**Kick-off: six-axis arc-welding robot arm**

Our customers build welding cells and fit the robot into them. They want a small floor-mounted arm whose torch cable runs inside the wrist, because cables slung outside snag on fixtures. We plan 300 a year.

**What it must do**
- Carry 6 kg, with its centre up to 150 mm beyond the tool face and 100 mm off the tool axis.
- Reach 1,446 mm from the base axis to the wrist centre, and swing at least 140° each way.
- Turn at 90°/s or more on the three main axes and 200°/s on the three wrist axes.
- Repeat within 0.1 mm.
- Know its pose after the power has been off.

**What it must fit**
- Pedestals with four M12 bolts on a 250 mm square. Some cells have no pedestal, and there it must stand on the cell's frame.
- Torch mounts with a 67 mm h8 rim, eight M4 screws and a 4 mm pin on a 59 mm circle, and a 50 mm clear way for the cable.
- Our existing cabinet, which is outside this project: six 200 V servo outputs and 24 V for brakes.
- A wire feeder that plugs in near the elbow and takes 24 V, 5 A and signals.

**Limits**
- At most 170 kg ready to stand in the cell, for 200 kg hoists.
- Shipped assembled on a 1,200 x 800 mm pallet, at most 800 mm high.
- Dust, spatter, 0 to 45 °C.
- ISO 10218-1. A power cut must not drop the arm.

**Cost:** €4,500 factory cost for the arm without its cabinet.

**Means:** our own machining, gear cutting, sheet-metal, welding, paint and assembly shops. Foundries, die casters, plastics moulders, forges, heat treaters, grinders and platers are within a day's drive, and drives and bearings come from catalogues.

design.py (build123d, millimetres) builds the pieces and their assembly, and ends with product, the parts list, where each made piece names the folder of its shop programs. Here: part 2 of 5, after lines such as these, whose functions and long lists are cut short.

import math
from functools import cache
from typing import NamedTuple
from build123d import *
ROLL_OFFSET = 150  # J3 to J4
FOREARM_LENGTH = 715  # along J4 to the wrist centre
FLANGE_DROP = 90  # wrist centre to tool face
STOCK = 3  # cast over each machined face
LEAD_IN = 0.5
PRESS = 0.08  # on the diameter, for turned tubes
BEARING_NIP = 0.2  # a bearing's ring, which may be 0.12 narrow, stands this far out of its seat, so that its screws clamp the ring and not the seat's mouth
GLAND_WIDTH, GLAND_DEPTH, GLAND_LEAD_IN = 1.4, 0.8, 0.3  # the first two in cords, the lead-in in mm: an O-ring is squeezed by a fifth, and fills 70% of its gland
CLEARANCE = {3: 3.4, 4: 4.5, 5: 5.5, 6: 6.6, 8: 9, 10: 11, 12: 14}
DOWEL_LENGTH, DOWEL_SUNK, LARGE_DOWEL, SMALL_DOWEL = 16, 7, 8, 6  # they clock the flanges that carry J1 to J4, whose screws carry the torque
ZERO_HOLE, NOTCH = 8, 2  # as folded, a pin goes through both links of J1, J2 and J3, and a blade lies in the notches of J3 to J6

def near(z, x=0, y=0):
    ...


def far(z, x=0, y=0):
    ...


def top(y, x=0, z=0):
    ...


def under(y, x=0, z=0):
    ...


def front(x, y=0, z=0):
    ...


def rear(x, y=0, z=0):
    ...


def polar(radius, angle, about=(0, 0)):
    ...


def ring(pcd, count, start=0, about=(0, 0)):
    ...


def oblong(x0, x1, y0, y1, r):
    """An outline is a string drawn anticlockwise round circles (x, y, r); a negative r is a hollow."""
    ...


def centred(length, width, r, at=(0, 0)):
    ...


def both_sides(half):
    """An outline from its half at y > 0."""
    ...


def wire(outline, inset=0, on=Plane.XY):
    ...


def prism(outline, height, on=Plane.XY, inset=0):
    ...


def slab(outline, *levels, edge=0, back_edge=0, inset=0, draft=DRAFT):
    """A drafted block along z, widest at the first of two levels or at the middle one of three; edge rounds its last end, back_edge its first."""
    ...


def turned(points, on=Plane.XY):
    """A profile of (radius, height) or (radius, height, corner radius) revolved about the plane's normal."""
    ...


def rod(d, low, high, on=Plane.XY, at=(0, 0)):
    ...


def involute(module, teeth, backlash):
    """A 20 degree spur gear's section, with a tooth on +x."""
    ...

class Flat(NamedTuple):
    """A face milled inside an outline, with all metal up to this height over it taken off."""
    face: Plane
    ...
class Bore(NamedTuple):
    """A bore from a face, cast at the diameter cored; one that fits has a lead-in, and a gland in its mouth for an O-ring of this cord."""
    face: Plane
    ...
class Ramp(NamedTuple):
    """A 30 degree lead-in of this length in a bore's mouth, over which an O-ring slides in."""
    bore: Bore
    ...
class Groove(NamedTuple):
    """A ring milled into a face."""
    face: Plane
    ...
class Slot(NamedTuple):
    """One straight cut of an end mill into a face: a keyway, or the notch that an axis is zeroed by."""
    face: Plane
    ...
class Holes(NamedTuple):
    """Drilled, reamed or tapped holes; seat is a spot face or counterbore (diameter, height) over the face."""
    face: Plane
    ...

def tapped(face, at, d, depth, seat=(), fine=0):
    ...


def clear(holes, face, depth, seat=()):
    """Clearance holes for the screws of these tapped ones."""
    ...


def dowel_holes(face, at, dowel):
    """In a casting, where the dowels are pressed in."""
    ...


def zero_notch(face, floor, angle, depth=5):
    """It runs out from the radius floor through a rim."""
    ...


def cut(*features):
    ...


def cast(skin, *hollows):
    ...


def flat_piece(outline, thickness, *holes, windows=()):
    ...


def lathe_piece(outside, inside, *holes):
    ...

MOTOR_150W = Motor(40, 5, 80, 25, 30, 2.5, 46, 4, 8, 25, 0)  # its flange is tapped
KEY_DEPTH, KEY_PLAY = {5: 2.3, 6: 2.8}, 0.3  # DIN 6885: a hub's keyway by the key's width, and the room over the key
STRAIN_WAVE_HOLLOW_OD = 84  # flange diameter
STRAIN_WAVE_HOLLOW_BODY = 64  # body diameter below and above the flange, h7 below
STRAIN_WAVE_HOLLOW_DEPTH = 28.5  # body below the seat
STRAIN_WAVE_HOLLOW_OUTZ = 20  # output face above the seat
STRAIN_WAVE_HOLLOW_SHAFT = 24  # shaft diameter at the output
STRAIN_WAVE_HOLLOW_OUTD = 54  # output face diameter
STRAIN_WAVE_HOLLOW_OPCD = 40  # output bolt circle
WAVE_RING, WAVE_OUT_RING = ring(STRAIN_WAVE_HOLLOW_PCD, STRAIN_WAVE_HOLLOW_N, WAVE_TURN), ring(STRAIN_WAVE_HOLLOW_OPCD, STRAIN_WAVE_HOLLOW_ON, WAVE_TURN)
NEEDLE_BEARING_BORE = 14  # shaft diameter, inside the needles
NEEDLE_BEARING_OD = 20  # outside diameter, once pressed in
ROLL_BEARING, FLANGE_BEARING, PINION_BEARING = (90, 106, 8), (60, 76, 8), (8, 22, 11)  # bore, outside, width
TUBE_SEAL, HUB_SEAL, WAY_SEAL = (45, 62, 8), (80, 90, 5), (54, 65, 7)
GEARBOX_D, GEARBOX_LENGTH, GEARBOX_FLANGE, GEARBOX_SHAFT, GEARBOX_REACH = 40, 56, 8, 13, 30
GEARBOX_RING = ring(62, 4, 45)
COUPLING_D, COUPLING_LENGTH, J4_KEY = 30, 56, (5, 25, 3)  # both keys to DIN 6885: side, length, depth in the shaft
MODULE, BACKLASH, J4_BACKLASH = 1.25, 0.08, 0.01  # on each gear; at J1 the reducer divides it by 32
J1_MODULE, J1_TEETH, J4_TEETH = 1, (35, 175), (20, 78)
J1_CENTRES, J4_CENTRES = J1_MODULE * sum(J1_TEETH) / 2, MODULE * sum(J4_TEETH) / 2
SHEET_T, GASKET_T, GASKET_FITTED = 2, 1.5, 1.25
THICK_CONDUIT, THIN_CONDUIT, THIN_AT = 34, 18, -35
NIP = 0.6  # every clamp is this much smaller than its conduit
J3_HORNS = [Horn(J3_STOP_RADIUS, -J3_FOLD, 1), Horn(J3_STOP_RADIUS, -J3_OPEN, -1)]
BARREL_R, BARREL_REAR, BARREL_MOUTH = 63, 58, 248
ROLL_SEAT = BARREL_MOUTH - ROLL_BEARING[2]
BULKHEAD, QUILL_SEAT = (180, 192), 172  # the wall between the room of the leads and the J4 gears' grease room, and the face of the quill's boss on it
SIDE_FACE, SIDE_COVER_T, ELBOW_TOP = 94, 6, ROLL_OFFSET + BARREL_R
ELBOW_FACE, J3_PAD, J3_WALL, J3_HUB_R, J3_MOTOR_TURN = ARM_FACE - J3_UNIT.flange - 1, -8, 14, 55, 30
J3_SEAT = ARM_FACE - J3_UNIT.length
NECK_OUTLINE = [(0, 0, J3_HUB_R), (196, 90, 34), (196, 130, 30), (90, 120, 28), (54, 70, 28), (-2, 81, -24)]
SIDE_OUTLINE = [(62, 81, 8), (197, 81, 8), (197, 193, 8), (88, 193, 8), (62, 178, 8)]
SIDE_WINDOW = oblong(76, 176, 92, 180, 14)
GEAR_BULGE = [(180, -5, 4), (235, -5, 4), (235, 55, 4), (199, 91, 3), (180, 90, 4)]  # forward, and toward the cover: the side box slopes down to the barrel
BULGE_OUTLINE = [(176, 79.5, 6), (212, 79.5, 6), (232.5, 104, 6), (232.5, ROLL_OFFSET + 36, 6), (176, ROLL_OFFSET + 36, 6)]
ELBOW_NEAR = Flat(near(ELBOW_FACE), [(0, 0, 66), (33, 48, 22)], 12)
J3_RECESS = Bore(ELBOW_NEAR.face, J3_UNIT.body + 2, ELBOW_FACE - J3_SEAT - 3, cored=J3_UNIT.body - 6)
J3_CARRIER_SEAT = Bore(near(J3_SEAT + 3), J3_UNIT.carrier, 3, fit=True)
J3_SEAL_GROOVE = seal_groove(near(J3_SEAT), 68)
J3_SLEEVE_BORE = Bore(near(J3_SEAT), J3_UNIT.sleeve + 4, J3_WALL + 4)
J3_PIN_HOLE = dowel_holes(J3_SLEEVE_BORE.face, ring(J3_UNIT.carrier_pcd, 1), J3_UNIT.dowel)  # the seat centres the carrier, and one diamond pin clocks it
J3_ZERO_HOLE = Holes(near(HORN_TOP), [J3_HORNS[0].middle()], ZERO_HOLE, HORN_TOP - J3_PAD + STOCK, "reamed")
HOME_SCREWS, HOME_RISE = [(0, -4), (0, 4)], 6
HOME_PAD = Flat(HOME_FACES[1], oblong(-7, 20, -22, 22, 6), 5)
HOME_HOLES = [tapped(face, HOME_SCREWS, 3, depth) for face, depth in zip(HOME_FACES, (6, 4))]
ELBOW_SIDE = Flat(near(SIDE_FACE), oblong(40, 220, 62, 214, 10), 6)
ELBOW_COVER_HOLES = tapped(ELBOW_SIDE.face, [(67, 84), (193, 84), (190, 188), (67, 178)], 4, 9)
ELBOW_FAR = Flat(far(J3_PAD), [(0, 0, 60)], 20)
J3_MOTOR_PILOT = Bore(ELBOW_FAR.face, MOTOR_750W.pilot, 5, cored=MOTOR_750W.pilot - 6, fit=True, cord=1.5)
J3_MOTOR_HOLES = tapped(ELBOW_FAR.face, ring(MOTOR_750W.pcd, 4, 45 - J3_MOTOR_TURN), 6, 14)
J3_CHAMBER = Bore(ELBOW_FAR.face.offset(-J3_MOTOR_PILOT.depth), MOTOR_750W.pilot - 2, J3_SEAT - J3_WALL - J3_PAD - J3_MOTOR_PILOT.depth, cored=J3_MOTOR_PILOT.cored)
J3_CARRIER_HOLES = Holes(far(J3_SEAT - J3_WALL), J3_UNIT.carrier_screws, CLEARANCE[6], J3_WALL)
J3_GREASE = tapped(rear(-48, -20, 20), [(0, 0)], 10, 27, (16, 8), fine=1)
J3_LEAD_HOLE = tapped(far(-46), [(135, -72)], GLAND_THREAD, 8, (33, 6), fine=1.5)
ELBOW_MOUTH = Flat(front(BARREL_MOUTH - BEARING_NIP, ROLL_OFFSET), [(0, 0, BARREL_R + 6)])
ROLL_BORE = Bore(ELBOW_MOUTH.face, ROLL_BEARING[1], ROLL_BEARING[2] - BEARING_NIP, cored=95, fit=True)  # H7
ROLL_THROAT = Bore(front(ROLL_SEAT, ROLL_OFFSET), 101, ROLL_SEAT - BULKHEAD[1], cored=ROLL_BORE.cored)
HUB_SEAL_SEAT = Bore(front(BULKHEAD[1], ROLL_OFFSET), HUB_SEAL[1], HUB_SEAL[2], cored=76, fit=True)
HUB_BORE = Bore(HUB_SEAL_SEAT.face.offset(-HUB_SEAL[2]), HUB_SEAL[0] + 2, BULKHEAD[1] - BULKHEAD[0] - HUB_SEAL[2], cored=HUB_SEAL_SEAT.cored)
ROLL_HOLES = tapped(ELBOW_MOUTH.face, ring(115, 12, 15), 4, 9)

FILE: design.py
J4_GREASE = tapped(far(-56), [(222, y - ROLL_OFFSET) for y in (-20, 20)], 10, 14, (16, 7), fine=1)  # in and out
ELBOW_REAR = Flat(rear(BARREL_REAR, ROLL_OFFSET), oblong(-75, 108, -68, 78, 10), 36)  # all on the rear face
REAR_OPENING = [(0, 0, 42), (J4_CENTRES, -26, 17), (J4_CENTRES, 0, 24)]
QUILL_NOSE, QUILL_THROW, QUILL_SET = 28, 0.15, 182  # its bore lies this far off centre; where its set screw bears
QUILL_FACE = Bore(rear(QUILL_SEAT - 3, ROLL_OFFSET + QUILL_THROW, J4_CENTRES), 40, 3)
QUILL_BORE = Bore(QUILL_FACE.face.offset(-QUILL_FACE.depth), QUILL_NOSE, BULKHEAD[1] - QUILL_SEAT)
QUILL_RAMP = Ramp(QUILL_BORE, 1.5)
QUILL_SCREW = tapped(ELBOW_SIDE.face, [(QUILL_SET, ROLL_OFFSET)], 6, SIDE_FACE - J4_CENTRES - QUILL_NOSE / 2 + 1)
DOWEL = (4, 12)
ELBOW_PLATE_HOLES = tapped(ELBOW_REAR.face, [(-50, 0), (-14, 48), (-14, -48), (24, 44), (24, -49), (86, -46)], 5, 12)
ELBOW_PLATE_PINS = Holes(ELBOW_REAR.face, [(-38, 33), (89, 14)], DOWEL[0] - 0.02, DOWEL[1] / 2, "reamed")
ELBOW_ROOF = Flat(top(ELBOW_TOP), oblong(48, 212, -82, 54, 10), 6)
TOP_CLAMP_AT = (88, -59)
TOP_CLAMP_SCREWS = [(-14, 0), (14, 0)]
FEEDER_AT = (122, 33)  # the block of the wire feeder's socket, behind the hood
ELBOW_CLAMP_HOLES = tapped(ELBOW_ROOF.face, [(x + dx, y) for x, y in (TOP_CLAMP_AT, FEEDER_AT) for dx, _ in TOP_CLAMP_SCREWS], 4, 10)
ELBOW_HOOD_HOLES = tapped(ELBOW_ROOF.face, [(145, -53), (88, 28), (156, 28)], 4, 9)


@cache
def elbow_skin():
    axis = front(0, ROLL_OFFSET)
    with BuildPart() as skin:
        add(rod(2 * BARREL_R, 40, 270, axis) & slab(oblong(BARREL_REAR - 4.5, BARREL_MOUTH + 4, 50, 250, 5), -80, 0, 80))
        add(slab(NECK_OUTLINE, J3_PAD - STOCK, 0, ELBOW_FACE - 2, edge=12))
        add(slab([(0, 0, J3_HUB_R + 0.8)], J3_PAD - STOCK, 0, ELBOW_FACE + STOCK))
        add(slab([(104, 28, 22), (195, 91, 32), (195, 130, 28), (90, 120, 26), (82, 74, 22)], 0, -48, edge=14))  # the neck's far side
        add(slab(SIDE_OUTLINE, 0, SIDE_FACE + STOCK))
        add(slab(oblong(62, 198, 160, ELBOW_TOP + 4, 8), -43, 0, 69, edge=3, back_edge=3))  # pad for the wire feeder's lines
        add(prism(GEAR_BULGE, 130, under(ROLL_OFFSET + 50)) & slab(BULGE_OUTLINE, 0, SIDE_FACE + STOCK))
        add(slab(oblong(66, 200, 61, 100, 16), ELBOW_FACE - 4, ELBOW_FACE + 10, draft=44))  # blend from the side box down to the neck
        add(slab(oblong(222, BARREL_MOUTH + 2, ROLL_OFFSET + HOME_RISE - 12, ROLL_OFFSET + HOME_RISE + 12, 3), 50, HOME_PAD.face.origin.Z + 2))
        add(slab([(0, 0, 30), (34, 50, 16)], 0, ELBOW_FACE + STOCK))
        add([solid for horn in J3_HORNS for solid in horn.solids((0,), ELBOW_FACE - 3)])
    return skin.part


@cache
def elbow_recess():
    return slab([(0, 0, J3_RECESS.cored / 2)], ELBOW_FACE + 5, J3_SEAT + 6)


@cache
def elbow_rooms():
    """The room of the leads with the J4 gears' room in front of it, and the chamber of the J3 motor's shaft."""
    axis, pocket = front(0, ROLL_OFFSET), QUILL_NOSE / 2 + 1.5
    with BuildPart() as room:
        add(turned([(0, BARREL_REAR + 12), (BARREL_R - 7, BARREL_REAR + 12, 5), (BARREL_R - 7, BULKHEAD[0] + 6), (0, BULKHEAD[0] + 6)], axis))
        add(slab([(81, 94, 12), (184, 94, 12), (184, 180, 12), (96, 180, 12), (81, 171, 12)], 0, SIDE_FACE - 12, edge=4, draft=0))
        add(slab([(104, 32, 15), (193, 92, 24), (190, 125, 20), (95, 120, 20), (80, 76, 16)], -41, 0, 58, edge=8, back_edge=8))
        add(slab(oblong(74, 188, 170, ELBOW_TOP - 13, 8), 0, 60, edge=4))
        add(rod(2 * BARREL_R - 8, BULKHEAD[0], BARREL_MOUTH, axis), mode=Mode.SUBTRACT)
        add(prism(oblong(J4_CENTRES - 19.5, SIDE_FACE, -24, 24, 17), 60, front(QUILL_SEAT - 2, ROLL_OFFSET)), mode=Mode.SUBTRACT)
        add(turned([(0, BULKHEAD[0] - 5), (HUB_BORE.cored / 2, BULKHEAD[0] - 5), (HUB_BORE.cored / 2, BULKHEAD[1] + 2), (ROLL_BORE.cored / 2, BULKHEAD[1] + 2), (ROLL_BORE.cored / 2, 260), (0, 260)], axis))
        add(turned([(0, BULKHEAD[1]), (pocket, BULKHEAD[1]), (pocket, BULKHEAD[1] + 20, 2), (0, BULKHEAD[1] + 20)], front(0, ROLL_OFFSET, J4_CENTRES)))  # round the pinion
        add(prism(SIDE_WINDOW, 30, near(SIDE_FACE - 20)))
        add(prism(REAR_OPENING, 35, rear(BARREL_REAR + 25, ROLL_OFFSET)))
    return room.part, slab([(0, 0, J3_MOTOR_PILOT.cored / 2)], J3_PAD - 5, J3_SEAT - J3_WALL - 2, draft=0.5)


def make_elbow_housing():
    with BuildPart() as elbow:
        cast(elbow_skin(), elbow_recess(), *elbow_rooms())
        cut(ELBOW_SIDE, ELBOW_COVER_HOLES, QUILL_SCREW, HOME_PAD, *HOME_HOLES, *[horn.top() for horn in J3_HORNS], J3_ZERO_HOLE)
        cut(ELBOW_NEAR, J3_RECESS, J3_CARRIER_SEAT, J3_SEAL_GROOVE, J3_SLEEVE_BORE, J3_PIN_HOLE)
        cut(ELBOW_FAR, J3_MOTOR_PILOT, J3_CHAMBER, J3_MOTOR_HOLES, J3_CARRIER_HOLES, J3_LEAD_HOLE, J4_GREASE)
        cut(ELBOW_MOUTH, ROLL_BORE, ROLL_THROAT, HUB_SEAL_SEAT, HUB_BORE, ROLL_HOLES)
        cut(ELBOW_REAR, QUILL_FACE, QUILL_BORE, QUILL_RAMP, ELBOW_PLATE_HOLES, ELBOW_PLATE_PINS, J3_GREASE)
        cut(ELBOW_ROOF, ELBOW_CLAMP_HOLES, ELBOW_HOOD_HOLES)
    return elbow.part


BLOCK_AT, BLOCK_T, BLOCK_HEIGHT, HARNESS_HOLE = (153, 128), 7, 24, 28
BLOCK_GAP, BLOCK_EAR = 0.25, 10  # the block is two like halves that pinch the conduit
BLOCK_OUTLINE = oblong(-39, 39, -27, 27, 5)
BLOCK_COLLAR = both_sides([(32, BLOCK_EAR - 2, 2), (25, BLOCK_EAR + 4, -4), (0, 0.5, 22), (-25, BLOCK_EAR + 4, -4), (-32, BLOCK_EAR - 2, 2)])
BLOCK_SCREWS = [(x, y) for y in (19, -19) for x in (-31, 31)]
BLOCK_HOLES = Holes(near(BLOCK_T), BLOCK_SCREWS[:2], CLEARANCE[4], BLOCK_T)
BLOCK_BORES = [Bore(near(BLOCK_HEIGHT), THICK_CONDUIT - NIP, BLOCK_HEIGHT - 3), Bore(near(3), HARNESS_HOLE, 3)]
BLOCK_EAR_HOLES = [Holes(top(BLOCK_EAR, 0, 17), [(-28.5, 0)], CLEARANCE[4], BLOCK_EAR), tapped(top(BLOCK_EAR, 0, 17), [(28.5, 0)], 4, BLOCK_EAR)]
COVER_OUTLINE = [(63, 80, 4), (198, 80, 4), (198, 194, 4), (88, 194, 4), (63, 181, 4)]
COVER_HOLES = [clear(ELBOW_COVER_HOLES, near(SIDE_COVER_T), SIDE_COVER_T), Holes(near(SIDE_COVER_T), [BLOCK_AT], HARNESS_HOLE, SIDE_COVER_T)]
COVER_BLOCK_HOLES = tapped(near(SIDE_COVER_T), [(BLOCK_AT[0] + x, BLOCK_AT[1] + y) for x, y in BLOCK_SCREWS], 4, SIDE_COVER_T)
COVER_EARTH_HOLE = tapped(far(0, BLOCK_AT[0] - 31, BLOCK_AT[1]), [(0, 0)], 4, SIDE_COVER_T)  # under the block


def make_elbow_cover():
    return flat_piece(COVER_OUTLINE, SIDE_COVER_T, *COVER_HOLES, COVER_BLOCK_HOLES, COVER_EARTH_HOLE)


def make_conduit_block():
    with BuildPart() as block:
        add(prism(BLOCK_OUTLINE, BLOCK_T))
        add(prism(BLOCK_COLLAR, BLOCK_HEIGHT))
        split(bisect_by=top(BLOCK_GAP))
        cut(*BLOCK_BORES, BLOCK_HOLES, *BLOCK_EAR_HOLES)
    return block.part


HOME_OUTLINE = oblong(-5, 7, -9, 9, 1.5)
HOME_PLATE_HOLES = Holes(near(SHEET_T), HOME_SCREWS, CLEARANCE[3], SHEET_T)
HOME_NOTCHES = [zero_notch(near(SHEET_T), floor, angle) for floor, angle in ((4, 0), (3, 180))]


def make_home_plate():
    return flat_piece(HOME_OUTLINE, SHEET_T, HOME_PLATE_HOLES, *HOME_NOTCHES)


TOP_CLAMP_WIDTH, TOP_CLAMP_HEIGHT, TOP_CLAMP_CENTRE = 15, 22, THIN_CONDUIT / 2
TOP_CLAMP_OUTLINE = oblong(-19, 19, 0, TOP_CLAMP_HEIGHT, 1)
TOP_CLAMP_HOLES = Holes(near(TOP_CLAMP_HEIGHT), TOP_CLAMP_SCREWS, CLEARANCE[4], TOP_CLAMP_HEIGHT)


def make_top_clamp():
    """A saddle that holds the thin conduit down on the housing."""
    with BuildPart() as clamp:
        add(prism(TOP_CLAMP_OUTLINE, TOP_CLAMP_WIDTH, under(TOP_CLAMP_WIDTH / 2)))
        add(prism([(0, TOP_CLAMP_CENTRE - NIP, THIN_CONDUIT / 2), (0, -5, THIN_CONDUIT / 2)], 20, under(10)), mode=Mode.SUBTRACT)
        cut(TOP_CLAMP_HOLES)
    return clamp.part


FEEDER_THREAD = 16
FEEDER_HOLE = tapped(top(TOP_CLAMP_WIDTH / 2, 0, TOP_CLAMP_HEIGHT / 2), [(0, 0)], FEEDER_THREAD, TOP_CLAMP_WIDTH, fine=1.5)


def make_socket_block():
    with BuildPart() as block:
        add(prism(TOP_CLAMP_OUTLINE, TOP_CLAMP_WIDTH, under(TOP_CLAMP_WIDTH / 2)))
        cut(FEEDER_HOLE, TOP_CLAMP_HOLES)
    return block.part


HOOD_WALL = 2.5
HOOD_ROWS = [(0, 62, 190, -47, 22), (14, 64, 174, -45, 20), (25, 69, 152, -40, 15), (32, 78, 134, -32, 7), (35, 92, 118, -21, -4)]  # height, x from and to, y from and to
HOOD_EAR, HOOD_TAB = 3, oblong(61, 64, -18, -7, 1)  # the tab takes the mould's gate
HOOD_HOLES = clear(ELBOW_HOOD_HOLES, near(HOOD_EAR), HOOD_EAR)


@cache
def hood_dome(wall):
    rows = [(x0 + wall, x1 - wall * 1.6, y0 + wall, y1 - wall, z - wall * z / HOOD_ROWS[-1][0]) for z, x0, x1, y0, y1 in HOOD_ROWS]
    return Solid.make_loft([wire(oblong(x0, x1, y0, y1, 0.36 * (y1 - y0)), 0, near(z)) for x0, x1, y0, y1, z in rows])


@cache
def hood_skin():
    return hood_dome(0).fuse(slab(HOOD_TAB, 0, HOOD_EAR), *[slab([(x, y, 5.5), (x, y / 2 - 6, 8)], 0, HOOD_EAR) for x, y in ELBOW_HOOD_HOLES.at])


def hood_notches():
    """Where the thin conduit comes in, and where its lead goes out to the feeder's socket."""
    return [prism([(0, height, r), (0, -15, r + 2)], 30, under(y, x)) for x, y, height, r in ((TOP_CLAMP_AT[0], -25, TOP_CLAMP_CENTRE, THIN_CONDUIT / 2 + 1), (FEEDER_AT[0], 35, TOP_CLAMP_HEIGHT / 2, FEEDER_THREAD / 2))]


def make_hood():
    with BuildPart() as hood:
        cast(hood_skin(), hood_dome(HOOD_WALL), *hood_notches())
        cut(HOOD_HOLES)
    return hood.part


# The J4 drive. The motor plate has x toward the side cover and y up.
J4_PLATE_T, J4_LEAD = 6, (J4_CENTRES, -31.5)
WRIST_LEAD, PLUG_WAY = 7, 18  # a lead of J4 to J6, and a hole that passes its plug
J4_PLATE_OUTLINE = [(0, 0, 57), (J4_CENTRES + 23, -41, 11), (J4_CENTRES + 23, 32, 11)]
J4_PLATE_HOLES = [clear(ELBOW_PLATE_HOLES, near(J4_PLATE_T), J4_PLATE_T), Holes(near(J4_PLATE_T), [J4_LEAD], PLUG_WAY, J4_PLATE_T)]
ROLL_WAY, J4_TUBE_ENDS = 50, (BARREL_REAR - J4_PLATE_T + 0.5, 312)  # the torch cable's way, and the tube that lines it from the rear plate to the forearm's mouth
J4_PLATE_BORE = Bore(near(J4_PLATE_T, J4_CENTRES), GEARBOX_D + 0.5, J4_PLATE_T)  # the gearbox follows the quill before it is screwed tight
J4_GUIDE_BORE = Bore(near(J4_PLATE_T), WAY_SEAL[1], J4_PLATE_T, fit=True)
J4_PLATE_PINS = ELBOW_PLATE_PINS._replace(face=near(J4_PLATE_T), d=DOWEL[0] + 0.02)
GEARBOX_HOLES = tapped(J4_PLATE_BORE.face, GEARBOX_RING, 4, J4_PLATE_T)
CUP_OUTLINE, CUP_DEPTH, CUP_WALL, CUP_FLANGE = oblong(J4_CENTRES - 34, J4_CENTRES + 34, -41, 35, 16), 119, 4, 6
CUP_SCREWS = tapped(near(J4_PLATE_T), [(J4_CENTRES - 4, 41), (J4_CENTRES, -47)], 4, J4_PLATE_T)
CUP_FACE = Flat(far(0), oblong(10, 110, -60, 66, 10), 5)
CUP_HOLES = clear(CUP_SCREWS, near(CUP_FLANGE), CUP_FLANGE)


def make_j4_motor_plate():
    return flat_piece(J4_PLATE_OUTLINE, J4_PLATE_T, *J4_PLATE_HOLES, J4_PLATE_BORE, J4_GUIDE_BORE, J4_PLATE_PINS, GEARBOX_HOLES, CUP_SCREWS)


@cache
def cup_skin():
    with BuildPart() as skin:
        add(slab(CUP_OUTLINE, -2, CUP_DEPTH, edge=12, draft=1.1))
        add(slab([(x, y, 7) for x, y in CUP_SCREWS.at], -2, CUP_FLANGE))
    return skin.part


@cache
def cup_room():
    return slab(CUP_OUTLINE, -4, CUP_DEPTH - CUP_WALL, edge=8, inset=CUP_WALL, draft=1.1)


def make_motor_cover():
    with BuildPart() as cover:
        cast(cup_skin(), cup_room())
        cut(CUP_FACE, CUP_HOLES)
    return cover.part


# Ring gear, pinion, quill and tube are drawn along z, with their heights measured forward from J3.
# Their teeth are finish-hobbed in steel that is hardened and tempered beforehand, in place of teeth case hardened and ground, so that no quench puts them out of round.
# At 16 wide the flanks carry 710 MPa at J4's rated torque and 1,190 at its peak, where this steel bears 765 and 1,220
J4_GEAR_REAR, J4_GEAR_TEETH, J4_GEAR_FLOOR, J4_GEAR_FRONT = BULKHEAD[0] + 1, (193, 209), 236, BARREL_MOUTH + 3
J4_GEAR_CUP, J4_SHOULDER, J4_SPIGOT = 75, 94, 80
J4_HUB_R, J4_JOURNAL_R, J4_SPIGOT_R = HUB_SEAL[0] / 2 - 0.02, ROLL_BEARING[0] / 2 - 0.005, J4_SPIGOT / 2 - 0.01
ROOT_PCD = 66
ROOT_SCREWS = [polar(ROOT_PCD / 2, side * angle) for side in (-1, 1) for angle in (42, 76, 110, 144)]  # on a face whose x points down the forearm's bay
ROOT_DOWEL = [polar(ROOT_PCD / 2, 180)]
LEAD_SLOT = [(*polar(J4_GEAR_CUP / 2 - 6.7, angle), 6.5) for angle in (-17, 0, 17)]  # the leads of J5 and J6 and their plugs pass outside the tube
J4_GEAR_HOLES = Holes(far(J4_GEAR_FLOOR), ROOT_SCREWS, CLEARANCE[5], J4_GEAR_FRONT - J4_GEAR_FLOOR)
J4_GEAR_PIN = Holes(near(J4_GEAR_FRONT), ROOT_DOWEL, SMALL_DOWEL + 0.01, J4_GEAR_HOLES.depth, "reamed")
J4_GEAR_SLOT = Flat(near(J4_GEAR_FLOOR), LEAD_SLOT, J4_GEAR_HOLES.depth)


def j4_gear_profiles():
    """Outside and inside, from the spigot back: the bearing's journal, its shoulder, the teeth and the seal's land."""
    (low, high), tip, step = J4_GEAR_TEETH, MODULE * (J4_TEETH[1] + 2) / 2, BARREL_MOUTH - BEARING_NIP
    bore = WAY_SEAL[0] / 2 + 0.5
    return ([(J4_SPIGOT_R - LEAD_IN, J4_GEAR_FRONT), (J4_SPIGOT_R, J4_GEAR_FRONT - LEAD_IN), (J4_SPIGOT_R, step), (J4_JOURNAL_R - LEAD_IN, step), (J4_JOURNAL_R, step - LEAD_IN), (J4_JOURNAL_R, ROLL_SEAT),
             (J4_SHOULDER / 2, ROLL_SEAT), (J4_SHOULDER / 2, high), (tip, high), (tip, low), (J4_HUB_R, low), (J4_HUB_R, J4_GEAR_REAR + 2), (J4_HUB_R - 0.6, J4_GEAR_REAR)],
            [(bore, J4_GEAR_FRONT), (bore, J4_GEAR_FLOOR), (J4_GEAR_CUP / 2, J4_GEAR_FLOOR), (J4_GEAR_CUP / 2, J4_GEAR_REAR + 1), (J4_GEAR_CUP / 2 + 1, J4_GEAR_REAR)])


def make_j4_gear():
    (low, high), (outside, inside) = J4_GEAR_TEETH, j4_gear_profiles()
    with BuildPart() as gear:
        extrude(near(low) * involute(MODULE, J4_TEETH[1], J4_BACKLASH), high - low, dir=(0, 0, 1))
        add(rod(J4_GEAR_CUP + 2, low, high), mode=Mode.SUBTRACT)
        add(turned([(min(r, J4_SHOULDER / 2), z) for r, z in outside[:7] + outside[9:]] + inside[::-1]))
        cut(J4_GEAR_HOLES, J4_GEAR_PIN, J4_GEAR_SLOT)
    return gear.part


ROLL_RETAINER_T, ROLL_RETAINER_SEAT = 5, 2.5
ROLL_RETAINER_HOLES = clear(ROLL_HOLES, near(ROLL_RETAINER_SEAT), ROLL_RETAINER_SEAT, (8, ROLL_RETAINER_T - ROLL_RETAINER_SEAT))


def make_j4_retainer():
    return flat_piece([(0, 0, BARREL_R)], ROLL_RETAINER_T, ROLL_RETAINER_HOLES, windows=[[(0, 0, ROLL_THROAT.d / 2)]])


def j4_tube_profiles():
    """Outside and inside, from the front: that end is pressed into the forearm, and the rear one turns in a seal."""
    (low, high), fit, land = J4_TUBE_ENDS, (WAY_SEAL[0] + PRESS) / 2, WAY_SEAL[0] / 2 - 0.02
    return ([(fit - LEAD_IN, high), (fit, high - LEAD_IN), (fit, J4_GEAR_FRONT + 1), (land, J4_GEAR_FRONT), (land, low + 1), (land - LEAD_IN, low)],
            [(ROLL_WAY / 2 + 1, high), (ROLL_WAY / 2, high - 1), (ROLL_WAY / 2, low + 1), (ROLL_WAY / 2 + 1, low)])


def make_j4_tube():
    return lathe_piece(*j4_tube_profiles())


GEARBOX_FACE = BARREL_REAR - J4_PLATE_T + GEARBOX_LENGTH
COUPLING_AT, J4_PINION_REAR, J4_PINION_TEETH = GEARBOX_FACE + 2, GEARBOX_FACE + GEARBOX_REACH + 1, (J4_GEAR_TEETH[0] - 0.5, J4_GEAR_TEETH[1] + 0.5)
J4_PINION_R = (NEEDLE_BEARING_BORE - 0.01) / 2


def keyway(radius, start):
    """In a shaft along z, on its +x side."""
    side, length, depth = J4_KEY
    return Slot(front(radius), (start + side / 2, 0), (start + length - side / 2, 0), side, depth)


J4_PINION_KEYWAY = keyway(NEEDLE_BEARING_BORE / 2, J4_PINION_REAR + 1.5)


def make_j4_pinion():
    low, high = J4_PINION_TEETH
    with BuildPart() as pinion:
        add(turned([(0, J4_PINION_REAR), (J4_PINION_R - LEAD_IN, J4_PINION_REAR), (J4_PINION_R, J4_PINION_REAR + LEAD_IN), (J4_PINION_R, low), (0, low)]))
        extrude(near(low) * involute(MODULE, J4_TEETH[0], J4_BACKLASH), high - low, dir=(0, 0, 1))
        cut(J4_PINION_KEYWAY)
    return pinion.part


# The quill carries the pinion's bearing off centre: it is turned until the mesh has 0.02 of play where it is tightest, and locked by a set screw. Its bell keeps the leads off the coupling.
# Its O-ring lies just past the bore's ramp, short of the set screw's hole; the screw is set with thread sealant.
QUILL_BELL, QUILL_REAR, QUILL_FLOOR = (38, 33), GEARBOX_FACE + 1, QUILL_SEAT - 4
QUILL_CORD = 1.5
QUILL_GROOVE = Groove(far(QUILL_SEAT + QUILL_RAMP.length + 1.5), QUILL_NOSE - 2 * GLAND_DEPTH * QUILL_CORD, QUILL_BELL[0], GLAND_WIDTH * QUILL_CORD)
NEEDLE_SEAT = Bore(near(BULKHEAD[1], -QUILL_THROW), NEEDLE_BEARING_OD - 0.04, BULKHEAD[1] - QUILL_FLOOR, fit=True)
QUILL_WINDOW = Flat(front(4), oblong(COUPLING_AT + 7, QUILL_FLOOR - 0.5, -15, 4.5, 6.5), QUILL_BELL[0] / 2)  # for the key and the coupling's screws


def quill_profiles():
    """Outside and inside, from the nose back."""
    nose, (outside, inside) = QUILL_NOSE / 2 - 0.01, QUILL_BELL
    return ([(nose - LEAD_IN, BULKHEAD[1]), (nose, BULKHEAD[1] - LEAD_IN), (nose, QUILL_SEAT), (outside / 2, QUILL_SEAT), (outside / 2, QUILL_REAR)],
            [(0, BULKHEAD[1]), (0, QUILL_FLOOR), (inside / 2, QUILL_FLOOR), (inside / 2, QUILL_REAR)])


def make_j4_quill():
    return lathe_piece(*quill_profiles(), QUILL_GROOVE, NEEDLE_SEAT, QUILL_WINDOW)


# ---------------------------------------------------------------- forearm, about J4, parted on z = 0
BEAM_INNER, BEAM_FLOOR, BEAM_FACE, WAVE_SEAT, J5_PLATE_SEAT = 76, 84, 114, 66, 88
ROOT_R, BAY_BACK = 62, -29
BEAM_OUTLINE = [(296, -60, 22), (345, 517, 600), (FOREARM_LENGTH + 1, 0, 34), (295, -32, 21)]
BEAM_SCREWS = [(285, -24), (377, -10), (487, 2), (598, 14), (FOREARM_LENGTH + 28, 3), (610, -43), (501, -60), (394, -74), (286, -70)]
J5_BELT = (3, 284, 40, 9)  # pitch, teeth, pulleys' teeth, width
J5_CENTRES, J5_BELT_ANGLE, J5_BELT_PLANE = J5_BELT[0] * (J5_BELT[1] - J5_BELT[2]) / 2, 8.2, 105
J5_MOTOR_AT = polar(-J5_CENTRES, J5_BELT_ANGLE, (FOREARM_LENGTH, 0))
BAY_OPENING = oblong(318, 377, -74, -29.5, 4)
ROOT_GAP = ROLL_RETAINER_T + 1
FOREARM_ROOT = Flat(Plane((BARREL_MOUTH, 0, 0), (0, -1, 0), (-1, 0, 0)), [(0, 0, 74)], 12)
FOREARM_RELIEF = Groove(FOREARM_ROOT.face, J4_SHOULDER, J4_SHOULDER + 40, ROOT_GAP)  # the land inside it clamps the bearing's inner ring
FOREARM_PILOT = Bore(FOREARM_ROOT.face, J4_SPIGOT, J4_GEAR_FRONT - BARREL_MOUTH + BEARING_NIP, cored=ROLL_WAY, fit=True)
ROOT_FLOOR = FOREARM_ROOT.face.offset(-FOREARM_PILOT.depth)
FOREARM_TUBE_SEAT = Bore(ROOT_FLOOR, WAY_SEAL[0], J4_TUBE_ENDS[1] - ROOT_FLOOR.origin.X, cored=ROLL_WAY, fit=True)
FOREARM_SLOT = Flat(ROOT_FLOOR.offset(-40), LEAD_SLOT, 40)
FOREARM_ROOT_HOLES, FOREARM_DOWEL_HOLE = tapped(ROOT_FLOOR, ROOT_SCREWS, 5, 16), dowel_holes(ROOT_FLOOR, ROOT_DOWEL, SMALL_DOWEL)
FOREARM_NOTCH = Slot(FOREARM_ROOT.face.offset(-ROOT_GAP), (-HOME_RISE, 1 - ROOT_R), (-HOME_RISE, -5 - ROOT_R), NOTCH, 5.5)
FOREARM_FACE = Flat(near(BEAM_FACE), [(x, y, r + 14) for x, y, r in BEAM_OUTLINE], 6)
FOREARM_COVER_HOLES = tapped(FOREARM_FACE.face, BEAM_SCREWS, 4, 10)
J5_PLATE_LAND = Flat(near(J5_PLATE_SEAT), oblong(303, 397, -67, -34, 6), 4)
J5_PLATE_SCREWS = tapped(J5_PLATE_LAND.face, [(310, -54), (388, -42), (388, -59)], 4, 8)
J6_LEAD_HOLE = Holes(near(BEAM_FLOOR + 1), [(293, -43)], PLUG_WAY, 16)
FOREARM_CLIP_HOLES = tapped(near(BEAM_FLOOR), [(410, -16), (500, -46), (620, -4)], 4, BEAM_FLOOR - BEAM_INNER)  # for the clips of the J6 lead
KEEL_HOLES = tapped(near(BEAM_FLOOR - 4), [(x, -88) for x in (316, 334, 353, 372)], 4, 8, (8, 5))  # for a bracket of the torch; screws plug them
WAVE_FACE = Flat(far(WAVE_SEAT, FOREARM_LENGTH), [(0, 0, 54)], 5)
WAVE_BORE_SEAT = Bore(WAVE_FACE.face, STRAIN_WAVE_HOLLOW_BODY, STRAIN_WAVE_HOLLOW_DEPTH + 1.5, cored=STRAIN_WAVE_HOLLOW_BODY - 8, fit=True)
HUB_CAST_R = 43.5
WAVE_RIM = Groove(WAVE_FACE.face, STRAIN_WAVE_HOLLOW_OD, STRAIN_WAVE_HOLLOW_OD + 24, 8)  # the hub is milled flush with the reducer's flange, 1.5 inside the sweep of the wrist's cover
WAVE_OUTPUT = WAVE_SEAT - STRAIN_WAVE_HOLLOW_OUTZ

WAVE_HOLES = tapped(WAVE_FACE.face, WAVE_RING, 3, 8)
J5_ZERO = -8  # the notches of the hub and of the wrist's gauge lie this far under the J5 axis
WAVE_NOTCH = Slot(WAVE_FACE.face, (40, -J5_ZERO), (47, -J5_ZERO), NOTCH, 5)


@cache
def forearm_skin():
    with BuildPart() as skin:
        neck = turned([(0, 240), (ROOT_R, 240), (ROOT_R, 263, 3), (52, 265, 4), (40, 272, 14), (38, 400), (0, 400)], front(0))
        add(neck & slab([(254, -80, 10), (392, -80, 10), (388, -32, 10), (306, 46, -10), (275, 80, 10), (254, 80, 10)], -70, 0, 70))  # its mouth is cut aslant
        add(slab(oblong(274, 406, -83, -23, 12), BAY_BACK, 0, BEAM_INNER + 2, back_edge=8))  # bay of the J5 motor
        add(slab(oblong(256, 290, -49, -20, 6), -23, 0, 30, edge=5, back_edge=5))  # round the slot of the leads
        add(slab([(282, -35, 10), (345, -35, 10), (290, 4, 12)], 0, BEAM_INNER + 2))  # web from neck to beam
        add(slab([(260, 34, 3), (299, 34, 3), (280, 51, 3), (260, 57, 3)], -5, 0, 5, edge=1.5, back_edge=1.5))  # rib from the flange to the mouth
        add(slab(oblong(302, 386, -95, -70, 6), -8, 0, BEAM_FLOOR))  # keel
        add(slab(BEAM_OUTLINE, BEAM_INNER, BEAM_FACE + 2.5, inset=-1.2, back_edge=3))
        add(turned([(0, WAVE_SEAT - STOCK), (HUB_CAST_R, WAVE_SEAT - STOCK), (HUB_CAST_R, BEAM_INNER), (41, 96, 30), (34.5, BEAM_FACE + 2.5), (0, BEAM_FACE + 2.5)], near(0, FOREARM_LENGTH)))
    return skin.part


@cache
def forearm_pocket():
    """The belt's way under the cover, between the bosses of the cover's screws."""
    with BuildPart() as pocket:
        add(slab(BEAM_OUTLINE, BEAM_FACE + 5, BEAM_FLOOR, inset=4.5, edge=2))
        add([slab([(x, y, 6.5)], BEAM_FLOOR - 1, BEAM_FACE + 6) for x, y in BEAM_SCREWS], mode=Mode.SUBTRACT)
        add(slab([(*BEAM_SCREWS[-1], 6.3), (272, -68, 8), (291, -84, 9)], BEAM_FLOOR - 1, BEAM_FACE + 6), mode=Mode.SUBTRACT)
        add(slab(oblong(304, 396, -66, -35, 6), BEAM_FLOOR - 1, J5_PLATE_SEAT + 2), mode=Mode.SUBTRACT)
    return pocket.part


@cache
def forearm_rooms():
    """The torch cable's way with the motor's bay, and the J5 reducer's bore as cast."""
    with BuildPart() as room:
        add(rod(ROLL_WAY, 235, 420, front(0)))
        add(slab(oblong(282, 398, -76, -29.5, 6), -22, BEAM_INNER - 4, edge=3, back_edge=3, draft=0))
        add(prism(BAY_OPENING, 30, near(BEAM_INNER - 10)))
        add(prism(oblong(274, 308, -14, 23, 5), 32, under(-10)))
    return room.part, rod(WAVE_BORE_SEAT.cored, WAVE_SEAT - 5, WAVE_SEAT + STRAIN_WAVE_HOLLOW_DEPTH - 1, near(0, FOREARM_LENGTH))


def make_forearm():
    with BuildPart() as forearm:
        cast(forearm_skin(), forearm_pocket(), *forearm_rooms())
        cut(FOREARM_ROOT, FOREARM_RELIEF, FOREARM_PILOT, FOREARM_TUBE_SEAT, FOREARM_SLOT, FOREARM_ROOT_HOLES, FOREARM_DOWEL_HOLE, FOREARM_NOTCH)
        cut(FOREARM_FACE, FOREARM_COVER_HOLES, J5_PLATE_LAND, J5_PLATE_SCREWS, J6_LEAD_HOLE, KEEL_HOLES, FOREARM_CLIP_HOLES)
        cut(WAVE_FACE, WAVE_RIM, WAVE_BORE_SEAT, WAVE_HOLES, WAVE_NOTCH)
    return forearm.part


LONG_COVER_T, RIB_HEIGHT = 5, 15
RIB_OUTLINE = [(306, -55, 12), (370, 232, 300), (732, -620, -600), (FOREARM_LENGTH, 0, 19), (306, -37, 12)]
LONG_COVER_FACE = Flat(far(0), oblong(262, 764, -48, 96, 10), 5)
SCALLOP_SCREWS, SCALLOP = [BEAM_SCREWS[0], BEAM_SCREWS[-1]], (7, 11, 1.5)  # the two rear screws sit in cast dishes: radius of floor and rim, depth
LONG_COVER_HOLES = clear(FOREARM_COVER_HOLES, near(LONG_COVER_T), LONG_COVER_T)


@cache
def long_cover_skin():
    with BuildPart() as skin:
        add(slab(BEAM_OUTLINE, -2, LONG_COVER_T, edge=1.5, inset=-0.3))
        add(slab(RIB_OUTLINE, LONG_COVER_T - 1, RIB_HEIGHT, edge=4, draft=26, inset=-0.5))
        floor, rim, depth = SCALLOP
        dish = [(0, -depth), (floor, -depth), (2 * rim - floor, depth), (0, depth)]
        add([turned(dish, near(LONG_COVER_T, *at)) - slab(RIB_OUTLINE, LONG_COVER_T, RIB_HEIGHT) for at in SCALLOP_SCREWS], mode=Mode.SUBTRACT)
    return skin.part


@cache
def long_cover_room():
    return slab(RIB_OUTLINE, -4, RIB_HEIGHT - 4.5, edge=2, draft=20, inset=1)


def make_forearm_cover():
    with BuildPart() as cover:
        cast(long_cover_skin(), long_cover_room())
        cut(LONG_COVER_FACE, LONG_COVER_HOLES)
    return cover.part


MOTOR_PLATE_T, J5_SLOT, J6_SLOT = 3, 2, 1  # a motor's plate slides this far each way to tension its belt
J5_PLATE_OUTLINE = [(308.5, -54, 6), (335, -68, 5), (370, -68, 5), (390, -60, 5), (390, -41, 5), (370, -35, 5), (335, -35, 5)]


def motor_plate_holes(at):
    return [Holes(near(MOTOR_PLATE_T), [at], MOTOR_150W.pilot + 0.2, MOTOR_PLATE_T), Holes(near(MOTOR_PLATE_T), ring(MOTOR_150W.pcd, 4, 45, at), CLEARANCE[4], MOTOR_PLATE_T)]


def slots(holes, slide):
    return [[(x - slide, y, CLEARANCE[holes.d] / 2), (x + slide, y, CLEARANCE[holes.d] / 2)] for x, y in holes.at]


def make_j5_motor_plate():
    return flat_piece(J5_PLATE_OUTLINE, MOTOR_PLATE_T, *motor_plate_holes(J5_MOTOR_AT), windows=slots(J5_PLATE_SCREWS, J5_SLOT))


# ---------------------------------------------------------------- wrist, about its centre, with the tool face toward -y; parted on z = 0
WRIST_SOLE, WRIST_RING_R, WRIST_ROOF, YOKE_INNER, YOKE_FACE, WRIST_FACE, J6_PLATE_SEAT = -82, 48, -36, 28, 49, 54, 42
J6_PINION_AT, J6_BELT, J6_BELT_ANGLE = (12, -63), (3, 70, 16, 6), 165
J6_CENTRES = J6_BELT[0] * (J6_BELT[1] - J6_BELT[2]) / 2
J6_MOTOR_AT = polar(J6_CENTRES, J6_BELT_ANGLE, J6_PINION_AT)
OVAL = [(-84, -54, 14), (-45, -60, 24), (15, -63, 21), (0, 0, -43.5), (-52, -24, 12), (-67, -17, 14), (-85, -26, 12)]
J6_PLATE_OUTLINE = [(-82.5, -58.5, 4.5), (-62, -70, 5), (-38, -66, 5), (-38, -52, 5), (-50, -25.5, 4.5), (-82.5, -25.5, 4.5)]
WRIST_SIDE = Flat(near(WRIST_FACE), oblong(-112, 50, -98, 10, 10), 5)
WRIST_YOKE_FACE = Flat(near(YOKE_FACE), [(0, 0, 42), (15, -63, -22.5), (49, -62, 10), (52, -4, 10)], 8)
WRIST_PILOT = Bore(WRIST_YOKE_FACE.face, STRAIN_WAVE_HOLLOW_OUTD, YOKE_FACE - WAVE_OUTPUT, fit=True)
LINER = (16, 18, 6, 70)  # bore, outside, the collar's length, the length over it; it keeps the J6 lead off the spinning shaft of the J5 reducer
DUCT_ANGLE, DUCT_TOP = 195, 38  # from the liner the lead lies in a cast duct, under a guard, out of the torch cable's way
LINER_SEAT = Bore(near(WAVE_OUTPUT), STRAIN_WAVE_HOLLOW_SHAFT + 1, WAVE_OUTPUT - DUCT_TOP - 0.5, fit=True)
WRIST_LEAD_BORE = Bore(LINER_SEAT.face.offset(-LINER_SEAT.depth), LINER[1] + 3, DUCT_TOP + 0.5 - YOKE_INNER)
WRIST_HUB_HOLES = Holes(far(WAVE_OUTPUT - 12.5), [at for at in WAVE_OUT_RING if math.dist(at, polar(STRAIN_WAVE_HOLLOW_OPCD / 2, -DUCT_ANGLE)) > 1], CLEARANCE[3], 12.5, seat=(6.5, 8))
GUARD_SCREWS = [polar(31, DUCT_ANGLE + side * 22) for side in (-1, 1)]
WRIST_GUARD_HOLES = tapped(far(YOKE_INNER), [(x, -y) for x, y in GUARD_SCREWS], 3, 6)
WRIST_COVER_HOLES = tapped(WRIST_SIDE.face, [(20, -49.5), (20, -76.5), (-39, -78), (-93, -53), (-31, -37)], 3, 8)
J6_PLATE_RECESS = Flat(near(J6_PLATE_SEAT), [(x, y, r + J6_SLOT + 0.3) for x, y, r in J6_PLATE_OUTLINE], WRIST_FACE - J6_PLATE_SEAT)
J6_PLATE_SCREWS = tapped(J6_PLATE_RECESS.face, [(-62, -70), (-38.5, -65), (-38.5, -53)], 3, 7)
PINION_PLATE_SEAT, PINION_PLATE_T, PINION_SHIM = 49, 3, (8, 14, 0.5)  # the shim under the pinion's head is chosen to set the mesh
PINION_PLATE_SCREWS = tapped(near(PINION_PLATE_SEAT - BEARING_NIP), [(J6_PINION_AT[0] + x, J6_PINION_AT[1]) for x in (-15, 15)], 3, 6)
PINION_PLATE_OUTLINE = [(*PINION_PLATE_SCREWS.at[0], 4), (J6_PINION_AT[0], J6_PINION_AT[1] - 0.5, 11), (*PINION_PLATE_SCREWS.at[1], 4), (J6_PINION_AT[0], J6_PINION_AT[1] + 0.5, 11)]
PINION_PLATE_RECESS = Flat(PINION_PLATE_SCREWS.face, [(x, y, r + 0.5) for x, y, r in PINION_PLATE_OUTLINE], WRIST_FACE - PINION_PLATE_SEAT + BEARING_NIP)
J6_BEARING_SEAT = Bore(near(PINION_PLATE_SEAT - BEARING_NIP, *J6_PINION_AT), PINION_BEARING[1], PINION_BEARING[2] - BEARING_NIP, fit=True)
J6_PINION_BORE = Bore(J6_BEARING_SEAT.face.offset(-J6_BEARING_SEAT.depth), 17, 13)
WRIST_GAUGE_HOLES = tapped(WRIST_YOKE_FACE.face, [(41.5, -22), (42, -38)], 3, 7)
MESH_SHIM, MESH_RANGE = 0.5, 0.2  # the shim behind the flange's bearing sets the ring gear's distance, and so the backlash; even with the thinnest the retainer nips the ring
WRIST_UNDER = Flat(under(WRIST_SOLE + MESH_RANGE + BEARING_NIP), [(0, 0, WRIST_RING_R + 1)], 6)
FLANGE_BEARING_SEAT = Bore(WRIST_UNDER.face, FLANGE_BEARING[1], FLANGE_BEARING[2] + MESH_SHIM - MESH_RANGE - BEARING_NIP, cored=66, fit=True)
J6_GEAR_ROOM = Bore(WRIST_UNDER.face.offset(-FLANGE_BEARING_SEAT.depth), 72, 27 - MESH_SHIM, cored=66)
J6_SEAL_SEAT = Bore(J6_GEAR_ROOM.face.offset(-J6_GEAR_ROOM.depth), WAY_SEAL[1], WAY_SEAL[2], cored=48, fit=True)
WRIST_NECK_BORE = Bore(J6_SEAL_SEAT.face.offset(-J6_SEAL_SEAT.depth), WAY_SEAL[0] + 1, 9, cored=48)
J6_GREASE = tapped(far(-44), [(x, 60) for x in (-15, 15)], 10, 16, (16, 6), fine=1)  # in and out
RETAINER_SCREWS = tapped(WRIST_UNDER.face, ring(86, 6), 3, 8)
YOKE_RECESS = Flat(near(YOKE_FACE - 3), [(27, -33, 3), (32, -40, 3), (32, -26, 3)], 3)


@cache
def wrist_skin():
    x, y = J6_MOTOR_AT
    with BuildPart() as skin:
        drum = turned([(0, -95), (WRIST_RING_R, -95), (WRIST_RING_R, -69, 2), (42, -63, 4), (40.5, WRIST_ROOF - 2, 4), (0, WRIST_ROOF + 4)], top(0))
        add(drum & slab(oblong(-60, 60, WRIST_SOLE - 3.5, 0, 5), -60, 0, 60))
        add(slab(OVAL, 0, WRIST_FACE + 2.5, inset=-1.5))
        add(slab([(*polar(55, DUCT_ANGLE), 14.5)], 0, YOKE_FACE - 2))  # where the duct turns down to the motor
        add(slab([(x - 20, y - 18, 10), (x + 20, y - 20, 10), (x + 19, y + 19, 9), (x, y + 25, 14), (x - 20, y + 17, 10)], 0, -65, edge=6))  # the J6 motor's lobe
        add(slab([(0, 0, 31), (*polar(55, DUCT_ANGLE), 12.5), (-26, -46, 10), (38, -48, 8), (38, -18, 8)], YOKE_INNER, YOKE_FACE + 2.5, back_edge=3))
        add(slab(oblong(-66, -46, -87, -70, 3), 0, 44))  # pad under the lobe
        add(slab(oblong(-27, 27, -72, -49, 11), 0, -46, edge=2))  # boss of the grease plugs
    return skin.part


@cache
def wrist_rooms():
    """The J6 bore as cast, and the motor's pocket with room for its plug and the duct."""
    x, y = J6_MOTOR_AT
    with BuildPart() as pocket:
        add(prism(oblong(x - 22.5, x + 22.5, y - 22, y + 22, 6), 118, near(-59)))
        add(prism(oblong(x - 10, x + 10, y, y + 32, 4), 118, near(-59)))
        add(prism([(0, 0, 5), (*polar(54, DUCT_ANGLE), 8.6)], DUCT_TOP - YOKE_INNER + 0.5, near(YOKE_INNER - 0.5)))
        add(prism([(*polar(r, DUCT_ANGLE), 9) for r in (55, 66)], DUCT_TOP - 8, near(8)))
    return turned([(0, -100), (33, -100), (33, -50), (24, -50), (24, -25), (0, -25)], top(0)), pocket.part


def make_wrist_body():
    with BuildPart() as wrist:
        cast(wrist_skin(), *wrist_rooms())
        cut(WRIST_SIDE, WRIST_YOKE_FACE, WRIST_PILOT, YOKE_RECESS, LINER_SEAT, WRIST_LEAD_BORE, WRIST_COVER_HOLES, WRIST_GAUGE_HOLES)
        cut(J6_PLATE_RECESS, J6_PLATE_SCREWS, PINION_PLATE_RECESS, PINION_PLATE_SCREWS, J6_BEARING_SEAT, J6_PINION_BORE)
        cut(WRIST_UNDER, FLANGE_BEARING_SEAT, J6_GEAR_ROOM, J6_SEAL_SEAT, WRIST_NECK_BORE, RETAINER_SCREWS)
        cut(WRIST_HUB_HOLES, WRIST_GUARD_HOLES, J6_GREASE)
    return wrist.part


def make_mesh_shim():
    return flat_piece([(0, 0, FLANGE_BEARING[1] / 2 - 0.15)], MESH_SHIM, windows=[[(0, 0, J6_GEAR_ROOM.d / 2)]])


LINER_CAP = (41, 3.7, 1.5)  # diameter, height, rim: pressed on the liner's end, it covers the pulley that spins under the lead
LINER_KNURL, ACETAL_PRESS = 17.6, 0.2  # the cap's seat is knurled, and ends at a shoulder that keeps the cap off the pulley; the press outlasts the acetal's growth when warm


def liner_profiles():
    """Outside and inside, from the pulley's end; the collar stands on z = 0."""
    bore, outside, collar, over_it = LINER
    r, seat, fit, end = outside / 2, LINER_KNURL / 2, (LINER_SEAT.d + PRESS) / 2, collar + over_it
    shoulder = end - LINER_CAP[1]
    return ([(seat - 0.3, end), (seat, end - LEAD_IN), (seat, shoulder), (r, shoulder), (r, collar), (fit, collar), (fit, LEAD_IN), (fit - LEAD_IN, 0)],
            [(bore / 2 + 0.3, end), (bore / 2, end - 1), (bore / 2, 2), (bore / 2 + 2, 0)])


def make_lead_liner():
    return lathe_piece(*liner_profiles())


def liner_cap_profiles():
    """Outside and inside, from the top down."""
    (outside, height, rim), r = LINER_CAP, (LINER_KNURL - ACETAL_PRESS) / 2
    return [(r + 1, height), (r + 6, rim + 0.6), (outside / 2, rim), (outside / 2, 0)], [(r, height), (r, 0)]


def make_liner_cap():
    return lathe_piece(*liner_cap_profiles())


GUARD_OUTLINE = [(0, 0, 13), (*GUARD_SCREWS[0], 4), *[(*polar(37.5, DUCT_ANGLE + side * 13), 2) for side in (-1, 1)], (*GUARD_SCREWS[1], 4)]
GUARD_HOLES = Holes(near(SHEET_T), GUARD_SCREWS, CLEARANCE[3], SHEET_T)


def make_lead_guard():
    return flat_piece(GUARD_OUTLINE, SHEET_T, GUARD_HOLES)


PINION_PLATE_HOLES = clear(PINION_PLATE_SCREWS, near(PINION_PLATE_T), PINION_PLATE_T)


def make_pinion_plate():
    """It clamps the outer ring of the J6 pinion's bearing."""
    return flat_piece(PINION_PLATE_OUTLINE, PINION_PLATE_T, PINION_PLATE_HOLES, windows=[[(*J6_PINION_AT, J6_PINION_BORE.d / 2)]])


OVAL_T, OVAL_EDGE = 17, 3
OVAL_POCKET = Flat(far(OVAL_T - 2.5), [(x, -y, 9.5) for x, y in (J6_MOTOR_AT, J6_PINION_AT)], OVAL_T - 2.5)
OVAL_RELIEF = Bore(far(0, *J6_MOTOR_AT), 24, OVAL_POCKET.height)  # the flanged pulley slides in it
OVAL_HOLES = clear(WRIST_COVER_HOLES, near(OVAL_T - 3.5), OVAL_T - 3.5, (6.5, 3.5))


def make_wrist_cover():
    with BuildPart() as cover:
        add(prism(OVAL, OVAL_T))
        fillet(cover.edges().group_by(Axis.Z)[-1], OVAL_EDGE)
        cut(OVAL_POCKET, OVAL_RELIEF, OVAL_HOLES)
    return cover.part


def make_j6_motor_plate():
    return flat_piece(J6_PLATE_OUTLINE, MOTOR_PLATE_T, *motor_plate_holes(J6_MOTOR_AT), windows=slots(J6_PLATE_SCREWS, J6_SLOT))


GAUGE_T = 6  # the yellow finger that J5 is zeroed by
GAUGE_OUTLINE = [(39, -58, 2), (53, -58, 2), (53, -40, 2), (50, -34.5, -2), (45.5, -1, 2), (38, -1, 2)]
GAUGE_HOLES = clear(WRIST_GAUGE_HOLES, near(GAUGE_T), GAUGE_T)
GAUGE_NOTCH = Slot(near(GAUGE_T), (45, J5_ZERO), (52, J5_ZERO), NOTCH, GAUGE_T)


def make_wrist_gauge():
    return flat_piece(GAUGE_OUTLINE, GAUGE_T, GAUGE_HOLES, GAUGE_NOTCH)


# Tool face of a hollow wrist: 50 bore, 67 h8 rim, eight M4 and a 4 H7 pin on a circle of 59
TOOL_RIM, TOOL_TUBE, TOOL_LENGTH = 67, 54, 53
TOOL_DISC = FLANGE_DROP + WRIST_SOLE
HYPOID_HEAD = (12, 29)  # the pinion's diameter, and where its tip lies
HYPOID_TEETH = J6_PINION_AT[1] + HYPOID_HEAD[0] / 2 + 0.3 - WRIST_SOLE - FLANGE_BEARING[2]  # over the ring gear's foot
HYPOID_RING_HEIGHT = HYPOID_TEETH + 7
SNAP_RING = (52.8, 1.2, 2.3)  # groove, thickness, width: it holds the tool flange up, and the ring gear down
SNAP_RING_AT, SNAP_GROOVE = TOOL_DISC + FLANGE_BEARING[2] + HYPOID_RING_HEIGHT, SNAP_RING[1] + 0.1
TOOL_HOLES, TOOL_PIN = tapped(far(0), ring(59, 8, 22.5), 4, 5), Holes(far(0), ring(59, 1), 4, 5, "reamed")
RETAINER_T, RETAINER_BORE = 6, 69
RETAINER_HOLES = clear(RETAINER_SCREWS, near(RETAINER_T), RETAINER_T)
ZERO_PIN, ZERO_PIN_ANGLE = (5, 7, 7), 32  # knurled shank, head, the head's length
ZERO_PIN_HOLE = Holes(near(RETAINER_T), [polar(43, ZERO_PIN_ANGLE)], ZERO_PIN[0], RETAINER_T, "reamed")
TOOL_NOTCH = zero_notch(far(0), TOOL_RIM / 2 - 1, ZERO_PIN_ANGLE, 2)


def tool_flange_profiles():
    """Outside and inside, toward the tool face: the seal's land, the ring gear's seat, the bearing's seat and the rim."""
    journal, tube, rim, shoulder = FLANGE_BEARING[0] / 2 + 0.005, (TOOL_TUBE + PRESS) / 2, TOOL_RIM / 2, TOOL_DISC + FLANGE_BEARING[2] - BEARING_NIP
    land, step = TOOL_TUBE / 2 - 0.02, SNAP_RING_AT + SNAP_GROOVE
    return ([(land - 0.6, TOOL_LENGTH), (land, TOOL_LENGTH - 2), (land, step), (tube, SNAP_RING_AT), (tube, shoulder), (journal - LEAD_IN, shoulder), (journal, shoulder - LEAD_IN), (journal, TOOL_DISC), (rim, TOOL_DISC), (rim, LEAD_IN), (rim - LEAD_IN, 0)],
            [(ROLL_WAY / 2, TOOL_LENGTH), (ROLL_WAY / 2, 1), (ROLL_WAY / 2 + 1, 0)])


def make_tool_flange():
    return lathe_piece(*tool_flange_profiles(), Groove(far(SNAP_RING_AT), SNAP_RING[0], TOOL_RIM, SNAP_GROOVE), TOOL_HOLES, TOOL_PIN, TOOL_NOTCH)


def make_bearing_retainer():
    return flat_piece([(0, 0, WRIST_RING_R)], RETAINER_T, RETAINER_HOLES, ZERO_PIN_HOLE, windows=[[(0, 0, RETAINER_BORE / 2)]])


def zero_pin_profile():
    shank, head, length = ZERO_PIN
    r, tip = (shank + 0.04) / 2, 1 - RETAINER_T
    return [(r - 0.3, tip), (r, tip + 0.5), (r, 0), (head / 2, 0), (head / 2, length - 1), (head / 2 - 1, length)]


def make_zero_pin():
    outside = zero_pin_profile()
    return lathe_piece(outside, [(0, outside[0][1]), (0, outside[-1][1])])


# ---------------------------------------------------------------- bought parts
def motor_plugs(motor):
    """Where the leads enter a motor, on its +y side: power with brake, then encoder; a small motor has one plug for both."""
    if motor.key:
        return [(20, motor.frame / 2 + 14, 34 - motor.body), (20, motor.frame / 2 + 8, -motor.body - motor.cap / 3)]
    return [(0, motor.frame / 2 + 5, 20 - motor.body)]


@cache
def make_motor(motor):
    """Stator, brake and encoder; the flange's face is on z = 0 and the shaft points up."""
    half, notch = motor.frame / 2, motor.pcd / 2 * math.sqrt(0.5) - motor.screw
    with BuildPart() as case:
        add(prism(centred(motor.frame, motor.frame, motor.frame / 10), motor.body, far(0)))
        add(prism(centred(0.9 * motor.frame, 0.9 * motor.frame, motor.frame / 10), motor.cap, far(-motor.body)))
        for turn in range(0, 360, 90):  # flutes for the screws' heads
            add(Rot(0, 0, turn) * prism(oblong(notch, half + 20, notch, half + 20, motor.screw), motor.body + motor.cap, far(-motor.flange)), mode=Mode.SUBTRACT)
            if motor.key:  # the housing steps down beside each flute
                for low_x, low_y in ((notch - 7, half - 2), (half - 2, notch - 7)):
                    add(Rot(0, 0, turn) * prism(oblong(low_x, half + 20, low_y, half + 20, 1.5), motor.body, far(-motor.flange)), mode=Mode.SUBTRACT)
        add(rod(motor.pilot, 0, motor.pilot_height))
        for x, y, z in motor_plugs(motor):
            if motor.key:
                add(prism(oblong(-motor.plug, 12, 0, y + 10, 4), 22, near(z - 11)))
                add(rod(16, 0, x, front(0, y, z)))
            else:
                add(prism(oblong(-7, 7, 0, y + 4, 2), 24, far(z).rotated((0, 0, 180))))
        add(rod(motor.shaft + 0.4, -motor.body, motor.pilot_height), mode=Mode.SUBTRACT)
        add(rod(0.5 * motor.frame + 1, 9 - motor.body, -9), mode=Mode.SUBTRACT)
        cut(Holes(near(0), ring(motor.pcd, 4, 45), CLEARANCE[motor.screw] if motor.key else motor.screw, motor.flange))
    return case.part


def draw_thread(motor):
    return tapped(near(motor.reach), [(0, 0)], motor.draw, 2.5 * motor.draw)


@cache
def make_rotor(motor):
    """Rotor and shaft, with a key or a flat toward +x."""
    with BuildPart() as rotor:
        add(rod(motor.shaft, 1 - motor.body, motor.reach))
        add(rod(0.5 * motor.frame, 9.3 - motor.body, -9.3))
        if motor.key:
            add(prism([(8 + motor.key / 2, 0, motor.key / 2), (motor.reach - 1 - motor.key / 2, 0, motor.key / 2)], motor.shaft / 2 + KEY_DEPTH[motor.key] - KEY_PLAY, front(0)))
            cut(draw_thread(motor))
        else:
            add(prism(oblong(motor.shaft / 2 - 0.5, 9, -6, 6, 1), motor.reach, near(5)), mode=Mode.SUBTRACT)
    return rotor.part
